Hi, we need a vacuum chuck table for our 300 mm wafer mounter, about 100 a year. The wafer (SEMI M1, notch 1 mm deep, set down within 0.3 mm of centre) is sucked flat, tape is rolled over it and a camera scans it. Then we vent and lift it off on its tape. Operators swap tables by hand, so stay under 9 kg. It's a premium product: flatness and clean wafers come before price.

Vacuum is 60 kPa below the room. It should pull to within 3 mm of the wafer's edge and keep the wafer flat within 0.03 mm, at 15 to 35 °C in a clean room. The roller spans the table, runs lengthwise to both ends, presses with 200 N and can drag as hard if it sticks. The wafer mustn't slip and the table mustn't tip. No metal may touch the wafer, nothing may stand above its seat, and the face is wiped with isopropanol.

The machine fixes the rest. The outline is a 410 mm circle with two flats 328 apart, where the frame holder passes. The table lies on a 320 mm platen and may be 25 mm thick. The platen has a 32 mm g6 spigot, 5 high, with a 45 mm shoulder 1.5 high at its foot; an 8 mm g6 pin, 5 high, 72 out on the long axis; two 6 mm vacuum holes 31 out, square to the pin; and a 4 mm suction hole 41 out for holding the table down. From below, anticlockwise from the pin, we need a tangential 20 x 5 sensor slot 136 out at 45°, a 5 mm index hole 124 out at 120°, and two slim sensor targets 165.5 out at 45° and 120°, their ends adjustable from 30 to 33 mm below the table's seat on the platen. Add two M4 bracket threads, 134 and 160 along the pin's axis and 51 to its clockwise side; the platen is notched there. Only the targets may hang below the seat.

## Design

The outline and the platen are settled, so my freedom lies in how the wafer is gripped, what stands between it and the platen, and how those pieces are joined without spoiling a 0.03 mm flatness over 20 K.

**Gripping the wafer**

The hard case is a stuck roller dragging with 200 N. The simple answer is a dense ceramic face with vacuum grooves cut in it. Five rings and four spokes, all 4 mm wide, open about 12,500 mm². If I count suction only over the grooves, that is 750 N at 60 kPa. With friction of 0.2 it resists 150 N, which is too little. A porous face pulls everywhere: a 296 mm disc gives 68,800 mm² × 0.06 MPa = 4.1 kN, or about 830 N of grip. I take the porous disc.

Its diameter comes from the wafer's edge. The wafer must cover every pore and overlap a gas-tight rim, or it leaks. With 296 mm the overlap is 2 mm a side. The notch takes 1 mm and misplacement 0.3, which leaves 0.7 before the small tolerances of wafer and table.

The rim touches the wafer, so it can't be metal. An aluminium carrier would also grow about 0.05 mm more than the disc at its 148 mm radius over 20 K, against a rigid bond. So the disc sits in a body of dense alumina, and both grow alike. The disc is porous alumina, 5 mm thick, with 35% open pores of 10 to 40 µm.

**Getting air to the disc**

The body has a pocket 296.2 mm across and 5.1 deep, which leaves 0.1 mm for bonding glass round and under the disc. Below it run five ring grooves at a pitch of 27 mm, 4 wide and 2 deep, joined by four radial ones. Between rings, no spot is more than 11.5 mm sideways from a groove. The first ring is at a radius of 31 mm, directly over the platen's vacuum holes, so a straight 7 mm passage joins them.

The body is 12.5 mm thick. That leaves 5.4 mm of ceramic under the grooves.

**What meets the platen**

I could make the whole table of alumina. Pocket, groove, a 6 mm deep pin slot and 3 mm between them come to about 16 mm and 6.8 kg, so it would be thinner and lighter. But each swap would then put the spigot and pin against brittle edges, and one chip would scrap a lapped face. The targets and bracket would need metal threads set into the ceramic anyway. I prefer a separate metal plate that can be replaced.

In steel, 8 mm of this outline weighs about 7.4 kg and the table 12.5 kg, which is over the limit. In 6061-T6 the plate weighs 2.5 kg. With 4.3 kg of body and 0.9 kg of disc, the table comes to 7.7 kg.

The plate's 8 mm adds up at the centre: a 2 mm step for the spigot's shoulder, 4 mm of bore for the spigot and 2 mm for a pilot on the ceramic. One 32 H7 bore therefore centres both neighbours. The pin enters a radial slot, 8 H9 wide and 10 long, which fixes the angle without fighting the bore.

The roller can stand 45 mm outside the platen's edge: 200 N × 0.045 m = 9 N·m, and the drag adds 200 N × 0.0205 m = 4 N·m. The weight alone resists with 75 N × 0.16 m = 12 N·m, so it loses. I cut a shallow ring groove, 76 to 89 mm across, over the platen's suction hole. It adds 1,685 mm² × 0.06 MPa = 100 N, and the total becomes 28 N·m.

**Joining aluminium to alumina**

Bonding the plate to the ceramic would make a bimetal. By the two-layer formula, 8 mm of aluminium on 12.5 mm of alumina bows about 0.08 mm across the wafer for 10 K. So the joint has to slip.

Eight M4 screws clamp it lightly, at 0.3 N·m, or some 375 N each. At their radius the plate outgrows the ceramic by 16 × 10⁻⁶ × 165.5 × 20 = 0.05 mm. The 4.8 mm holes give 0.4 mm of room all round. A square-section spring washer under each head keeps some clamp as the joint beds in; I estimate 180 N a screw. Less the push of the port seals, friction then resists about 270 N sideways, more than the roller's drag.

The screws need metal threads, and the inserts are deeper than the 5.4 mm of ceramic under the grooves. They must sit outside the pocket, on a 331 mm circle. That circle runs off the flats, so the screws gather at the two ends. Each insert is stainless 303, glued in, with its top 0.3 mm below the ceramic so that the plate bears on ceramic only. The screw engages 4.2 mm, tip chamfer included. Heads and washers take 5.2 mm of a 5.7 mm counterbore, so nothing hangs below the seat.

Each port is sealed between plate and body by a 9 x 2 FKM O-ring. Its groove is 1.55 mm deep, and the faces meet hard, so the groove's depth sets the squeeze: about 21% once the ring is stretched. The stretch of 3% keeps the ring in the plate while the plate is lowered.

**The two targets**

Each is a bought M4x35 socket screw with a lock nut, spring washer and flat washer. Its end stands 31.5 mm below the seat. It can go out to 33 mm with 6 mm still in the plate. At 30 mm its tip is 1 mm inside the ceramic's face, so the body has reliefs 9 mm across and 8 deep. Turned in until its nut reaches the end of the thread, the tip still stops 0.9 mm short of the relief's floor. I put reliefs at both ends, so the ceramic fits either way round.

**Making 100 a year**

- The body is pressed isostatically without a dedicated die, machined while still green, then fired and ground. This suits the pocket and grooves, which would be slow to grind out of fired alumina. It asks for rounded groove roots, chamfered edges and no threads.
- The disc is cut from fired porous plate and ground, so it stays plain. A 0.5 mm chamfer clears the pocket's corner.
- The base plate starts as a laser-cut blank from 10 mm stock, is faced and bored on a large lathe, then milled, drilled, tapped and anodised black. Fits and threads are masked.
- The inserts are turned from bar. Everything else is bought in standard sizes.

**Order of assembly**

Heat comes first. The disc is fused into the pocket with glass, then disc and rim are ground as one face, the insert seats are drilled, and the face is lapped. The inserts are glued in only now, since epoxy wouldn't survive the furnace. The O-rings go into the plate, the plate goes over the pilot, and the eight screws with their washers are tightened crosswise with thread lock. The targets are set to height last.

**Check against the brief**

- Mass under 9 kg: met, 7.7 kg.
- Thickness up to 25 mm: met, 20.5 mm.
- Outline and platen interfaces: met, 410 over 328 mm, with bore, slot, ports and fittings where asked.
- Suction to within 3 mm of the edge: met, 2 mm, or 2.3 mm on one side with the wafer 0.3 off centre.
- No slip under 200 N of drag: met by calculation, about 830 N; the friction of 0.2 is to be tested.
- No tipping: met with the hold-down suction on, 28 against 13 N·m. With it off, a stuck roller at the very end could lift the table. So I release the table only for mounters with a vacuum switch in the hold-down line, set to let the roller press only while the suction is at least 40 kPa. At 40 kPa the ring groove still adds 1,685 mm² × 0.04 MPa = 67 N, and the total is 23 N·m. The switch is part of the mounter, not of the table; whether yours has one is still to be asked, and its response has to be tested.
- Flat within 0.03 mm from 15 to 35 °C: to be tested. The lapped face may use 0.02, and I estimate 0.005 of bow from the joint's drag.
- No metal on the wafer, nothing above its seat: met; only alumina and the thin glass line lie in the face.
- Isopropanol: alumina and glass take it; clogging of the pores is to be tested.
- Clean wafers in a clean room: not shown. Before release, the particles that the porous disc leaves on a wafer must be counted against your limit, which I have yet to ask for.
- Targets from 30 to 33 mm, nothing else below the seat: met.
- Price: not costed.

I accept some weak spots. The ports meet the platen face to face without a seal, so their leakage needs a test, and a grain of dirt there tilts the table. Within the screws' play, only friction keeps the ceramic from turning on the plate. The targets aren't handles: 30 N across the tip already puts about 260 MPa into the thread at the nut. The bracket holes have ceramic right behind them, so their screws must not enter more than 8 mm.

design.py (build123d, millimetres) builds the pieces and their assembly, and ends with product, the parts list, where each made piece names the folder of its shop programs. Its other words: bodies: what moves as one, the first standing still; joins: how the copies of a body hold; joints: a tree, each at 0 in the pose drawn; after: joints that move first; holds_by: the pair that keeps a setting, or hand, or load; stops: copies that meet at the end of a range; order: each copy with the way it comes from, and how far; show: about six seconds of the product at work; stands: false if it is held, hung or bolted down; mounted: what a wall, door or bench holds; comes_out: pulls right out; part_of: the larger machine; carries: the load of its use; yearly: how many are made in a year; spec: the ratings, loads, sizes and flows of such a product; tolerances: datums, sizes and fits that matter, by piece.

FILE: design.py
"""Porous ceramic vacuum chuck table for 300 mm wafers, lying on its wafer face."""
import math

from build123d import *


# Outline of plate and ceramic
TABLE_D = 410
FLATS = 328
EDGE = 0.3  # broken edges of the plate

# Base plate
PLATE_T = 8
BORE_D = 32  # centres the table on the spigot of the machine's platen, on which the face lies
STEP_D = 46
STEP_DEPTH = 2
LAND_D = 76  # seals flat on the platen round both ports
HOLD_D = 89  # groove round the land: a suction hole in the platen empties it and holds the table down
HOLD_DEPTH = 1
PORT_D, PORT_R = 6, 31  # two vacuum ports in the land
KEY_R, KEY_L, KEY_W, KEY_SPOT_D = 72, 10, 8, 15  # radial slot for the machine's pin
KEY_DEPTH, KEY_SPOT_DEPTH = 6, 0.5
SLOT_R, SLOT_L, SLOT_W, SLOT_ANGLE = 136, 20, 5, 45
INDEX_R, INDEX_D, INDEX_ANGLE = 124, 5, 120
BRACKET_X, BRACKET_Y, BRACKET_PITCH = 134, -51, 26

# Fasteners: ISO 4762 M4, ISO 4032 nut, ISO 7089, DIN 127 B and DIN 7980 washers
M4, M4_PITCH = 4, 0.7
M4_CLEAR = 4.8  # ISO 273 coarse: room for the glued inserts and for the plate's growth
HEAD_D, HEAD_H, SOCKET_AF, SOCKET_DEPTH = 7, 4, 3, 2.2
CBORE_D = 8
CBORE_DEPTH = 5.7
SCREW_CIRCLE = 331
SCREW_ANGLES = (22.5, 52.5)  # either side of the long axis, at both ends
SCREW_L = 8
HEAD_WASHER_D, HEAD_WASHER_T = 7, 1.2  # a spring washer under each sunk head keeps the clamp
POST_L, POST_THREAD, POST_OUT = 35, 20, 27.5  # light stops or sensor targets
NUT_AF, NUT_H = 7, 3.2
WASHER_D, WASHER_BORE, WASHER_T = 9, 4.3, 0.8
SPRING_D, SPRING_BORE, SPRING_T = 7.6, 4.1, 0.9

# Port seals: 60 Shore A, squeezed 21%; together they push some 60 N, less than the table weighs
SEAL_BORE, SEAL_CORD = 9, 2
GLAND_D = 9.3  # stretches the ring 3%, so that it stays in the upturned plate
GLAND_W, GLAND_DEPTH = 2.8, 1.55

# Chuck body and porous disc. The working face is one plane: the machine's own holder carries the taped
# film frame, gripping it beyond the flats, and a soft roller presses the tape down on the wafer
DENSE = "dense 99.5% alumina, gas-tight"
POROUS = "porous alumina, 35% open pores of 10 to 40 microns, 2.5 g/cm3, permeability over 1 darcy"
BODY_T = 12.5
BODY_CORNER, BODY_EDGE = 5, 0.7
PILOT_D, PILOT_H = BORE_D - 0.04, 2  # centres the ceramic in the bore that centres the table
ROOT = 0.2  # inside corners of pilot and pocket
RELIEF_D, RELIEF_DEPTH = 9, 8  # under each post, deeper than it can be turned in
WAFER_D = 300  # SEMI M1 wafer
DISC_D, DISC_T, DISC_EDGE = WAFER_D - 4, 5, 0.5  # the wafer covers every pore
BOND = 0.1  # glass round and under the disc, epoxy round the inserts
RINGS, RING_PITCH, SPOKES = 5, 27, 4  # vacuum grooves under the disc
GROOVE_W, GROOVE_DEPTH, GROOVE_ROOT = 4, 2, 0.8
PASSAGE_D = 7  # from each port to the first ring

# Inserts, closed at the foot so that no epoxy gets into the thread
INSERT_D, INSERT_L, INSERT_EDGE = 8, 7.5, 0.3
THREAD_DEPTH, CORE_DEPTH = 5.5, 6.7
INSERT_SUNK = 0.3  # under the ceramic's back, so that the plate bears on ceramic alone
RIB_Z, RIB_PITCH, GLUE_W, GLUE_DEPTH = 4.4, 2.5, 1.1, 0.4  # two grooves key the epoxy
SEAT_ANGLE = 118  # each insert's foot stands in a cone, which centres it and sets its depth
WELL_D, WELL_DEPTH = 3.5, 9  # a flat-bottomed well in place of the cone's apex takes the spare epoxy

POCKET_D, POCKET_DEPTH = DISC_D + 2 * BOND, DISC_T + BOND
SEAT_SLOPE = 1 / math.tan(math.radians(SEAT_ANGLE / 2))
SEAT_D, FOOT_DEPTH = INSERT_D + 2 * BOND, INSERT_L + INSERT_SUNK
SEAT_DEPTH = FOOT_DEPTH - SEAT_SLOPE * (SEAT_D - WELL_D) / 2
FOOT_H = SEAT_SLOPE * (INSERT_D - WELL_D) / 2
RING_RADII = [PORT_R + i * RING_PITCH for i in range(RINGS)]
TOP = BODY_T + PLATE_T
CBORE_Z = TOP - CBORE_DEPTH
ON_FLOOR = (Align.CENTER, Align.CENTER, Align.MIN)


def polar(radius, angle):
    point = Vector(radius, 0).rotate(Axis.Z, angle)
    return point.X, point.Y


SCREWS = [polar(SCREW_CIRCLE / 2, a) for a in sorted(
    end + side * angle for end in (0, 180) for side in (-1, 1) for angle in SCREW_ANGLES)]
POSTS = [polar(SCREW_CIRCLE / 2, a) for a in (SLOT_ANGLE, INDEX_ANGLE)]
RELIEFS = POSTS + [(-x, -y) for x, y in POSTS]  # the ceramic fits either way round
PORTS = [(0, PORT_R), (0, -PORT_R)]
BRACKET = [(BRACKET_X, BRACKET_Y), (BRACKET_X + BRACKET_PITCH, BRACKET_Y)]
INDEX = polar(INDEX_R, INDEX_ANGLE)


def outline():
    with BuildSketch() as shape:
        Circle(TABLE_D / 2)
        Rectangle(2 * TABLE_D, FLATS, mode=Mode.INTERSECT)
    return shape.sketch


def circles(builder, diameter):
    """The full circles of this diameter among a piece's edges, lowest first."""
    rounds = builder.edges().filter_by(GeomType.CIRCLE)
    return rounds.filter_by(lambda e: e.is_closed and abs(2 * e.radius - diameter) < 0.01).sort_by(Axis.Z)


def make_base_plate():
    """z = 0 bears on the ceramic; the far face sits on the machine."""
    seat = Plane.XY.offset(PLATE_T)
    with BuildPart() as plate:
        extrude(outline(), PLATE_T)
        chamfer(plate.edges().filter_by(Plane.XY), EDGE)
        with Locations(seat):
            CounterBoreHole(BORE_D / 2, STEP_D / 2, STEP_DEPTH)
        chamfer(circles(plate, BORE_D) + circles(plate, STEP_D)[-1:], EDGE)
        with BuildSketch(seat):  # hold-down groove
            Circle(HOLD_D / 2)
            Circle(LAND_D / 2, mode=Mode.SUBTRACT)
        extrude(amount=-HOLD_DEPTH, mode=Mode.SUBTRACT)
        with BuildSketch(seat), Locations((KEY_R, 0)):
            Circle(KEY_SPOT_D / 2)
        extrude(amount=-KEY_SPOT_DEPTH, mode=Mode.SUBTRACT)
        with BuildSketch(seat), Locations((KEY_R, 0)):
            SlotOverall(KEY_L, KEY_W)
        extrude(amount=-KEY_DEPTH, mode=Mode.SUBTRACT)
        chamfer(plate.edges(Select.LAST).group_by(Axis.Z)[-1], EDGE)
        with BuildSketch(), Locations(polar(SLOT_R, SLOT_ANGLE)):  # sensor slot
            SlotOverall(SLOT_L, SLOT_W, rotation=SLOT_ANGLE + 90)
        extrude(amount=PLATE_T, mode=Mode.SUBTRACT)
        chamfer(plate.edges(Select.LAST).filter_by(Plane.XY), EDGE)
        with Locations(seat):
            with Locations(*SCREWS):
                CounterBoreHole(M4_CLEAR / 2, CBORE_D / 2, CBORE_DEPTH)
            with Locations(*POSTS, *BRACKET):  # tapped M4
                Hole(M4 / 2)
            with Locations(*PORTS):
                Hole(PORT_D / 2)
            with Locations(INDEX):
                Hole(INDEX_D / 2)
        chamfer(circles(plate, PORT_D) + circles(plate, INDEX_D), EDGE)
        chamfer(circles(plate, CBORE_D).group_by(Axis.Z)[-1] + circles(plate, M4_CLEAR).group_by(Axis.Z)[0], EDGE)
        with BuildSketch(), Locations(*PORTS):  # O-ring grooves
            Circle(GLAND_D / 2 + GLAND_W)
            Circle(GLAND_D / 2, mode=Mode.SUBTRACT)
        extrude(amount=GLAND_DEPTH, mode=Mode.SUBTRACT)
    return plate.part


def airways():
    """Rings and spokes under the disc, and a passage from the first ring to each port."""
    height = POCKET_DEPTH + GROOVE_DEPTH
    with BuildPart() as ways:
        with BuildSketch(Plane.XZ), Locations(*[(r, height / 2) for r in RING_RADII]):
            RectangleRounded(GROOVE_W, height, GROOVE_ROOT)
        revolve(axis=Axis.Z)
        for i in range(SPOKES):
            with BuildSketch(Plane.XZ.rotated((0, 0, i * 360 / SPOKES))), Locations((0, height / 2)):
                RectangleRounded(GROOVE_W, height, GROOVE_ROOT)
            extrude(amount=RING_RADII[-1])
        with Locations(*PORTS):
            Cylinder(PASSAGE_D / 2, TOP, align=ON_FLOOR)
    return ways.part


def make_chuck_body():
    """z = 0 is the wafer face."""
    back = Plane.XY.offset(BODY_T)
    with BuildPart() as body:
        extrude(outline(), BODY_T)
        fillet(body.edges().filter_by(Axis.Z), BODY_CORNER)
        chamfer(body.edges().filter_by(Plane.XY), BODY_EDGE)
        Cylinder(POCKET_D / 2, POCKET_DEPTH, align=ON_FLOOR, mode=Mode.SUBTRACT)
        with Locations(back):
            Cylinder(PILOT_D / 2, PILOT_H, align=ON_FLOOR)
        chamfer(circles(body, PILOT_D)[-1], EDGE)
        fillet([circles(body, PILOT_D)[0], circles(body, POCKET_D)[-1]], ROOT)
        add(airways(), mode=Mode.SUBTRACT)
        with Locations(back):
            with Locations(*SCREWS):
                Hole(SEAT_D / 2, SEAT_DEPTH)
                with Locations((0, 0, -SEAT_DEPTH)):
                    CounterSinkHole(WELL_D / 2, SEAT_D / 2, WELL_DEPTH - SEAT_DEPTH, SEAT_ANGLE)
            with Locations(*RELIEFS):
                Hole(RELIEF_D / 2, RELIEF_DEPTH)
    return body.part


def make_porous_disc():
    # Air passes through the whole disc; its pores are not drawn
    with BuildPart() as disc:
        Cylinder(DISC_D / 2, DISC_T, align=ON_FLOOR)
        chamfer(disc.edges().sort_by(Axis.Z)[-1], DISC_EDGE)
    return disc.part


def make_insert():
    with BuildPart() as insert:
        Cone(WELL_D / 2, INSERT_D / 2, FOOT_H, align=ON_FLOOR)
        extrude(insert.faces().sort_by(Axis.Z)[-1], INSERT_L - FOOT_H)
        chamfer(circles(insert, INSERT_D)[-1], INSERT_EDGE)
        with BuildSketch(Plane.XZ), Locations((INSERT_D / 2, RIB_Z)), GridLocations(0, RIB_PITCH, 1, 2):
            Rectangle(2 * GLUE_DEPTH, GLUE_W)
        revolve(axis=Axis.Z, mode=Mode.SUBTRACT)
        with Locations((0, 0, INSERT_L)):  # tapped M4
            CounterBoreHole((M4 - M4_PITCH) / 2, M4 / 2, THREAD_DEPTH, CORE_DEPTH)
    return insert.part


def make_screw(length):
    with BuildPart() as screw:
        Cylinder(HEAD_D / 2, HEAD_H, align=ON_FLOOR)
        with Locations((0, 0, -length)):
            Cylinder(M4 / 2, length, align=ON_FLOOR)
        ends = screw.edges().filter_by(GeomType.CIRCLE).sort_by(Axis.Z)
        chamfer([ends[0], ends[-1]], M4 / 10)
        with BuildSketch(Plane.XY.offset(HEAD_H)):
            RegularPolygon(SOCKET_AF / 2, 6, major_radius=False)
        extrude(amount=-SOCKET_DEPTH, mode=Mode.SUBTRACT)
    return screw.part


def make_lock_nut():
    with BuildPart() as nut:
        Cylinder(0.6 * NUT_AF, NUT_H, align=ON_FLOOR)
        chamfer(nut.edges().filter_by(GeomType.CIRCLE), 0.11 * NUT_AF)
        with BuildSketch():
            RegularPolygon(NUT_AF / 2, 6, major_radius=False)
        extrude(amount=NUT_H, mode=Mode.INTERSECT)
        Hole(M4 / 2)
    return nut.part


def make_flat_washer():
    with BuildPart() as washer:
        Cylinder(WASHER_D / 2, WASHER_T, align=ON_FLOOR)
        Hole(WASHER_BORE / 2)
    return washer.part


def make_spring_washer(diameter, thickness):
    """Pressed flat, as under the tightened nut or head."""
    with BuildPart() as washer:
        Cylinder(diameter / 2, thickness, align=ON_FLOOR)
        Hole(SPRING_BORE / 2)
        with Locations(Location((diameter / 2, 0, thickness / 2), (30, 0, 0))):  # the slanting split
            Box(diameter / 2, thickness / 3, 4 * thickness, mode=Mode.SUBTRACT)
    return washer.part


def make_port_seal():
    with BuildPart() as seal:
        Torus((SEAL_BORE + SEAL_CORD) / 2, SEAL_CORD / 2)
    return seal.part


if __name__ == "__main__":
    insert, seal, screw, post = make_insert(), make_port_seal(), make_screw(SCREW_L), make_screw(POST_L)
    washer, spring_washer, nut = make_flat_washer(), make_spring_washer(SPRING_D, SPRING_T), make_lock_nut()
    head_washer = make_spring_washer(HEAD_WASHER_D, HEAD_WASHER_T)
    assembly = Compound(children=[
        Location((0, 0, 0)) * make_chuck_body(),  # Chuck body-1
        Location((0, 0, 0)) * make_porous_disc(),  # Porous disc-1
        Location((0, 0, BODY_T)) * make_base_plate(),  # Base plate-1
        *[Location((x, y, BODY_T - FOOT_DEPTH)) * insert for x, y in SCREWS],  # Insert
        *[Location((x, y, BODY_T + GLAND_DEPTH / 2)) * seal for x, y in PORTS],  # Port seal
        *[Location((x, y, CBORE_Z)) * head_washer for x, y in SCREWS],  # Head washer
        *[Location((x, y, CBORE_Z + HEAD_WASHER_T)) * screw for x, y in SCREWS],  # Body screw, thread lock
        *[Location((x, y, TOP + POST_OUT)) * post for x, y in POSTS],  # Post
        *[Location((x, y, TOP)) * washer for x, y in POSTS],  # Flat washer
        *[Location((x, y, TOP + WASHER_T)) * spring_washer for x, y in POSTS],  # Spring washer
        *[Location((x, y, TOP + WASHER_T + SPRING_T)) * nut for x, y in POSTS],  # Lock nut
    ])


def copies(name, places):
    return [f"{name}-{i + 1}" for i in range(len(places))]


def turned(travel):
    """Degrees for this travel on an M4 thread."""
    return round(360 * travel / M4_PITCH)


UP, DOWN = [0, 0, 1], [0, 0, -1]
ENGAGED = POST_L - POST_OUT
NUT_RANGE = [0, turned(POST_THREAD - ENGAGED - WASHER_T - SPRING_T - NUT_H)]  # to the end of the post's thread
# A post turns in until its nut, run right back, meets the washers, and out until it is well clear of the plate
POST_RANGE = [-NUT_RANGE[1], turned(POST_THREAD)]
product = {
    "name": "Ceramic vacuum chuck table for 300 mm wafers",
    "yearly": 100,
    "part_of": "wafer mounter",
    "pieces": {
        "Base plate": {"folder": "base_plate", "material": "aluminium 6061-T6", "finish": "#2c2c2e anodised",
                       "threads": [{"male": False, "d": M4, "pitch": M4_PITCH, "from": [x, y, 0],
                                    "to": [x, y, PLATE_T]} for x, y in POSTS + BRACKET]},
        "Chuck body": {"folder": "chuck_body", "material": "ceramic Al2O3", "grade": DENSE,
                       "finish": "#ece3be ceramic"},
        "Porous disc": {"folder": "porous_disc", "material": "ceramic Al2O3", "grade": POROUS,
                        "finish": "#4a4846 ceramic"},
        "Insert": {"folder": "insert", "material": "stainless steel 303", "finish": "stainless steel"},
        "Port seal": {"bought": f"ORING {SEAL_BORE}x{SEAL_CORD}", "material": "rubber FKM 60 Shore A",
                      "finish": "black rubber"},
        # Tightened to 0.3 N m, which flattens the head washers: 375 N, or 2.5 MPa in the epoxy.
        # The plate grows about the pilot as it warms, and its drag bows the face by 0.005 at most
        "Body screw, thread lock": {"bought": f"ISO4762 M4x{SCREW_L}", "material": "stainless steel 304",
                                    "finish": "stainless steel"},
        "Head washer": {"bought": "spring lock washer M4, DIN 7980, square section, 4.1 x 7 x 1.2", "grams": 0.2,
                        "material": "stainless spring steel 301", "finish": "stainless steel"},
        "Post": {"bought": f"ISO4762 M4x{POST_L}", "material": "stainless steel 304", "finish": "stainless steel"},
        "Lock nut": {"bought": "ISO4032 M4", "material": "stainless steel 304", "finish": "stainless steel"},
        "Flat washer": {"bought": "ISO7089 M4", "material": "stainless steel 304", "finish": "stainless steel"},
        "Spring washer": {"bought": "spring lock washer M4, DIN 127 B, 4.1 x 7.6 x 0.9", "grams": 0.2,
                          "material": "stainless spring steel 301", "finish": "stainless steel"},
    },
    "bodies": {"table": ["Base plate-1"], **{f"post {n}": [f"Post-{n}"] for n in (1, 2)},
               **{f"nut {n}": [f"Lock nut-{n}"] for n in (1, 2)}},
    "joints": [joint for n, (x, y) in enumerate(POSTS, 1) for joint in (
        {"name": f"height {n}", "type": "screw", "on": "table", "moves": f"post {n}", "at": [x, y, TOP], "axis": UP,
         "pitch": M4_PITCH, "range": POST_RANGE, "after": {f"lock {n}": NUT_RANGE[1]}, "comes_out": True,
         "holds_by": [f"Lock nut-{n}", f"Spring washer-{n}"]},
        {"name": f"lock {n}", "type": "screw", "on": f"post {n}", "moves": f"nut {n}", "at": [x, y, TOP], "axis": UP,
         "pitch": M4_PITCH, "range": NUT_RANGE})],
    "stops": [stop for n in (1, 2) for stop in (
        {"joint": f"height {n}", "at": POST_RANGE[0], "between": [f"Lock nut-{n}", f"Spring washer-{n}"]},
        {"joint": f"lock {n}", "at": 0, "between": [f"Lock nut-{n}", f"Spring washer-{n}"]})],
    "show": [{"move": {f"{joint} {n}": turned(rise) for n in (1, 2)}, "seconds": 1.5}
             for joint, rise in (("lock", 5), ("height", 2), ("height", 0), ("lock", 0))],
    # The disc is cemented with the body's glaze, and the pair ground and lapped as one; then epoxy holds the inserts
    "joins": [[name, "Chuck body-1", "glue"] for name in ["Porous disc-1", *copies("Insert", SCREWS)]],
    "order": [
        {"put": ["Chuck body-1"]},
        {"put": ["Porous disc-1"], "from": DOWN, "travel": 20},
        {"put": copies("Insert", SCREWS), "from": UP, "travel": 20},
        {"group": "plate", "steps": [
            {"put": ["Base plate-1"]},
            {"put": copies("Port seal", PORTS), "from": DOWN, "travel": 10}]},
        {"put": ["@plate"], "from": UP, "travel": 20},
        {"put": copies("Head washer", SCREWS), "from": UP, "travel": 20},
        {"put": copies("Body screw, thread lock", SCREWS), "from": UP, "travel": 20},
        {"put": copies("Flat washer", POSTS), "from": UP, "travel": 10},
        {"put": copies("Spring washer", POSTS), "from": UP, "travel": 10},
        {"group": "posts", "steps": [
            {"put": copies("Post", POSTS)},
            {"put": copies("Lock nut", POSTS), "from": DOWN, "travel": 20}]},
        {"put": ["@posts"], "from": UP, "travel": 20},
    ],
    "tolerances": {
        "Base plate": {
            "general": "ISO 2768-mK", "datums": [[0, -100, 0], [BORE_D / 2, 0, 3], [KEY_R, KEY_W / 2, 5]],
            "features": [
                {"at": [BORE_D / 2, 0, 3], "size": "H7", "ra": 0.8},
                {"at": [KEY_R + KEY_L / 2, 0, 5], "size": "H9", "position": 0.1},  # for an 8 g6 pin
                {"at": [0, -100, 0], "place": 0.025, "ra": 0.8},
                {"at": [0, -100, PLATE_T], "place": 0.025, "ra": 0.8},  # one zone and one cut over seat and port land
                *[{"at": [x + M4_CLEAR / 2, y, 1], "position": 0.1} for x, y in SCREWS],
                *[{"at": [x + GLAND_D / 2, y, 1], "size": "JS11"} for x, y in PORTS],
                *[{"at": [x + (GLAND_D + GLAND_W) / 2, y, GLAND_DEPTH], "place": 0.03, "ra": 0.8} for x, y in PORTS]]},
        "Chuck body": {
            "general": "ISO 2768-mK", "datums": [[0, -100, BODY_T], [PILOT_D / 2, 0, BODY_T + 1], [0, -FLATS / 2, 6]],
            "features": [
                {"at": [PILOT_D / 2, 0, BODY_T + 1], "size": "js6"},
                {"at": [POCKET_D / 2, 0, 2], "size": "JS7", "position": 0.05},
                {"at": [POCKET_D / 2 - 3, 0, POCKET_DEPTH], "place": 0.03},
                {"at": [(POCKET_D + TABLE_D) / 4, 0, 0], "place": 0.01, "ra": 0.4},  # over rim and bonded disc
                *[{"at": [x + SEAT_D / 2, y, BODY_T - 3], "size": "H11", "position": 0.2} for x, y in SCREWS]]},
        "Porous disc": {"general": "ISO 2768-mK", "datums": [[0, 0, DISC_T]],
                        "features": [{"at": [DISC_D / 2, 0, 2], "size": "js7"}]},
        "Insert": {"general": "ISO 2768-fH", "datums": [[0, 0, 0]],
                   "features": [{"at": [INSERT_D / 2, 0, RIB_Z], "size": "h9"}]},
    },
    "stands": False,
    "mounted": ["Base plate-1"],
    "carries": [{"on": ["Porous disc-1"], "newtons": 200, "way": UP}],  # the tape roller
    "spec": {
        "size": [TABLE_D, FLATS, TOP + POST_OUT + HEAD_H], "grams": 7700,
        "mates": [["Porous disc-1", f"wafer chuck {WAFER_D}", [0, 0, 0], DOWN]],
        "wafer": WAFER_D, "vacuum": ["Chuck body-1", "Porous disc-1", "Base plate-1", *copies("Port seal", PORTS)],
        "mbar": 400, "range_c": [15, 35], "watts": 0,
        "flows": [{"of": "air", "bar": -0.6, "in": [RING_RADII[-1], 0, POCKET_DEPTH + GROOVE_DEPTH / 2],
                   "out": [x, y, TOP - 1], "bore": GROOVE_DEPTH} for x, y in PORTS],
    },
}
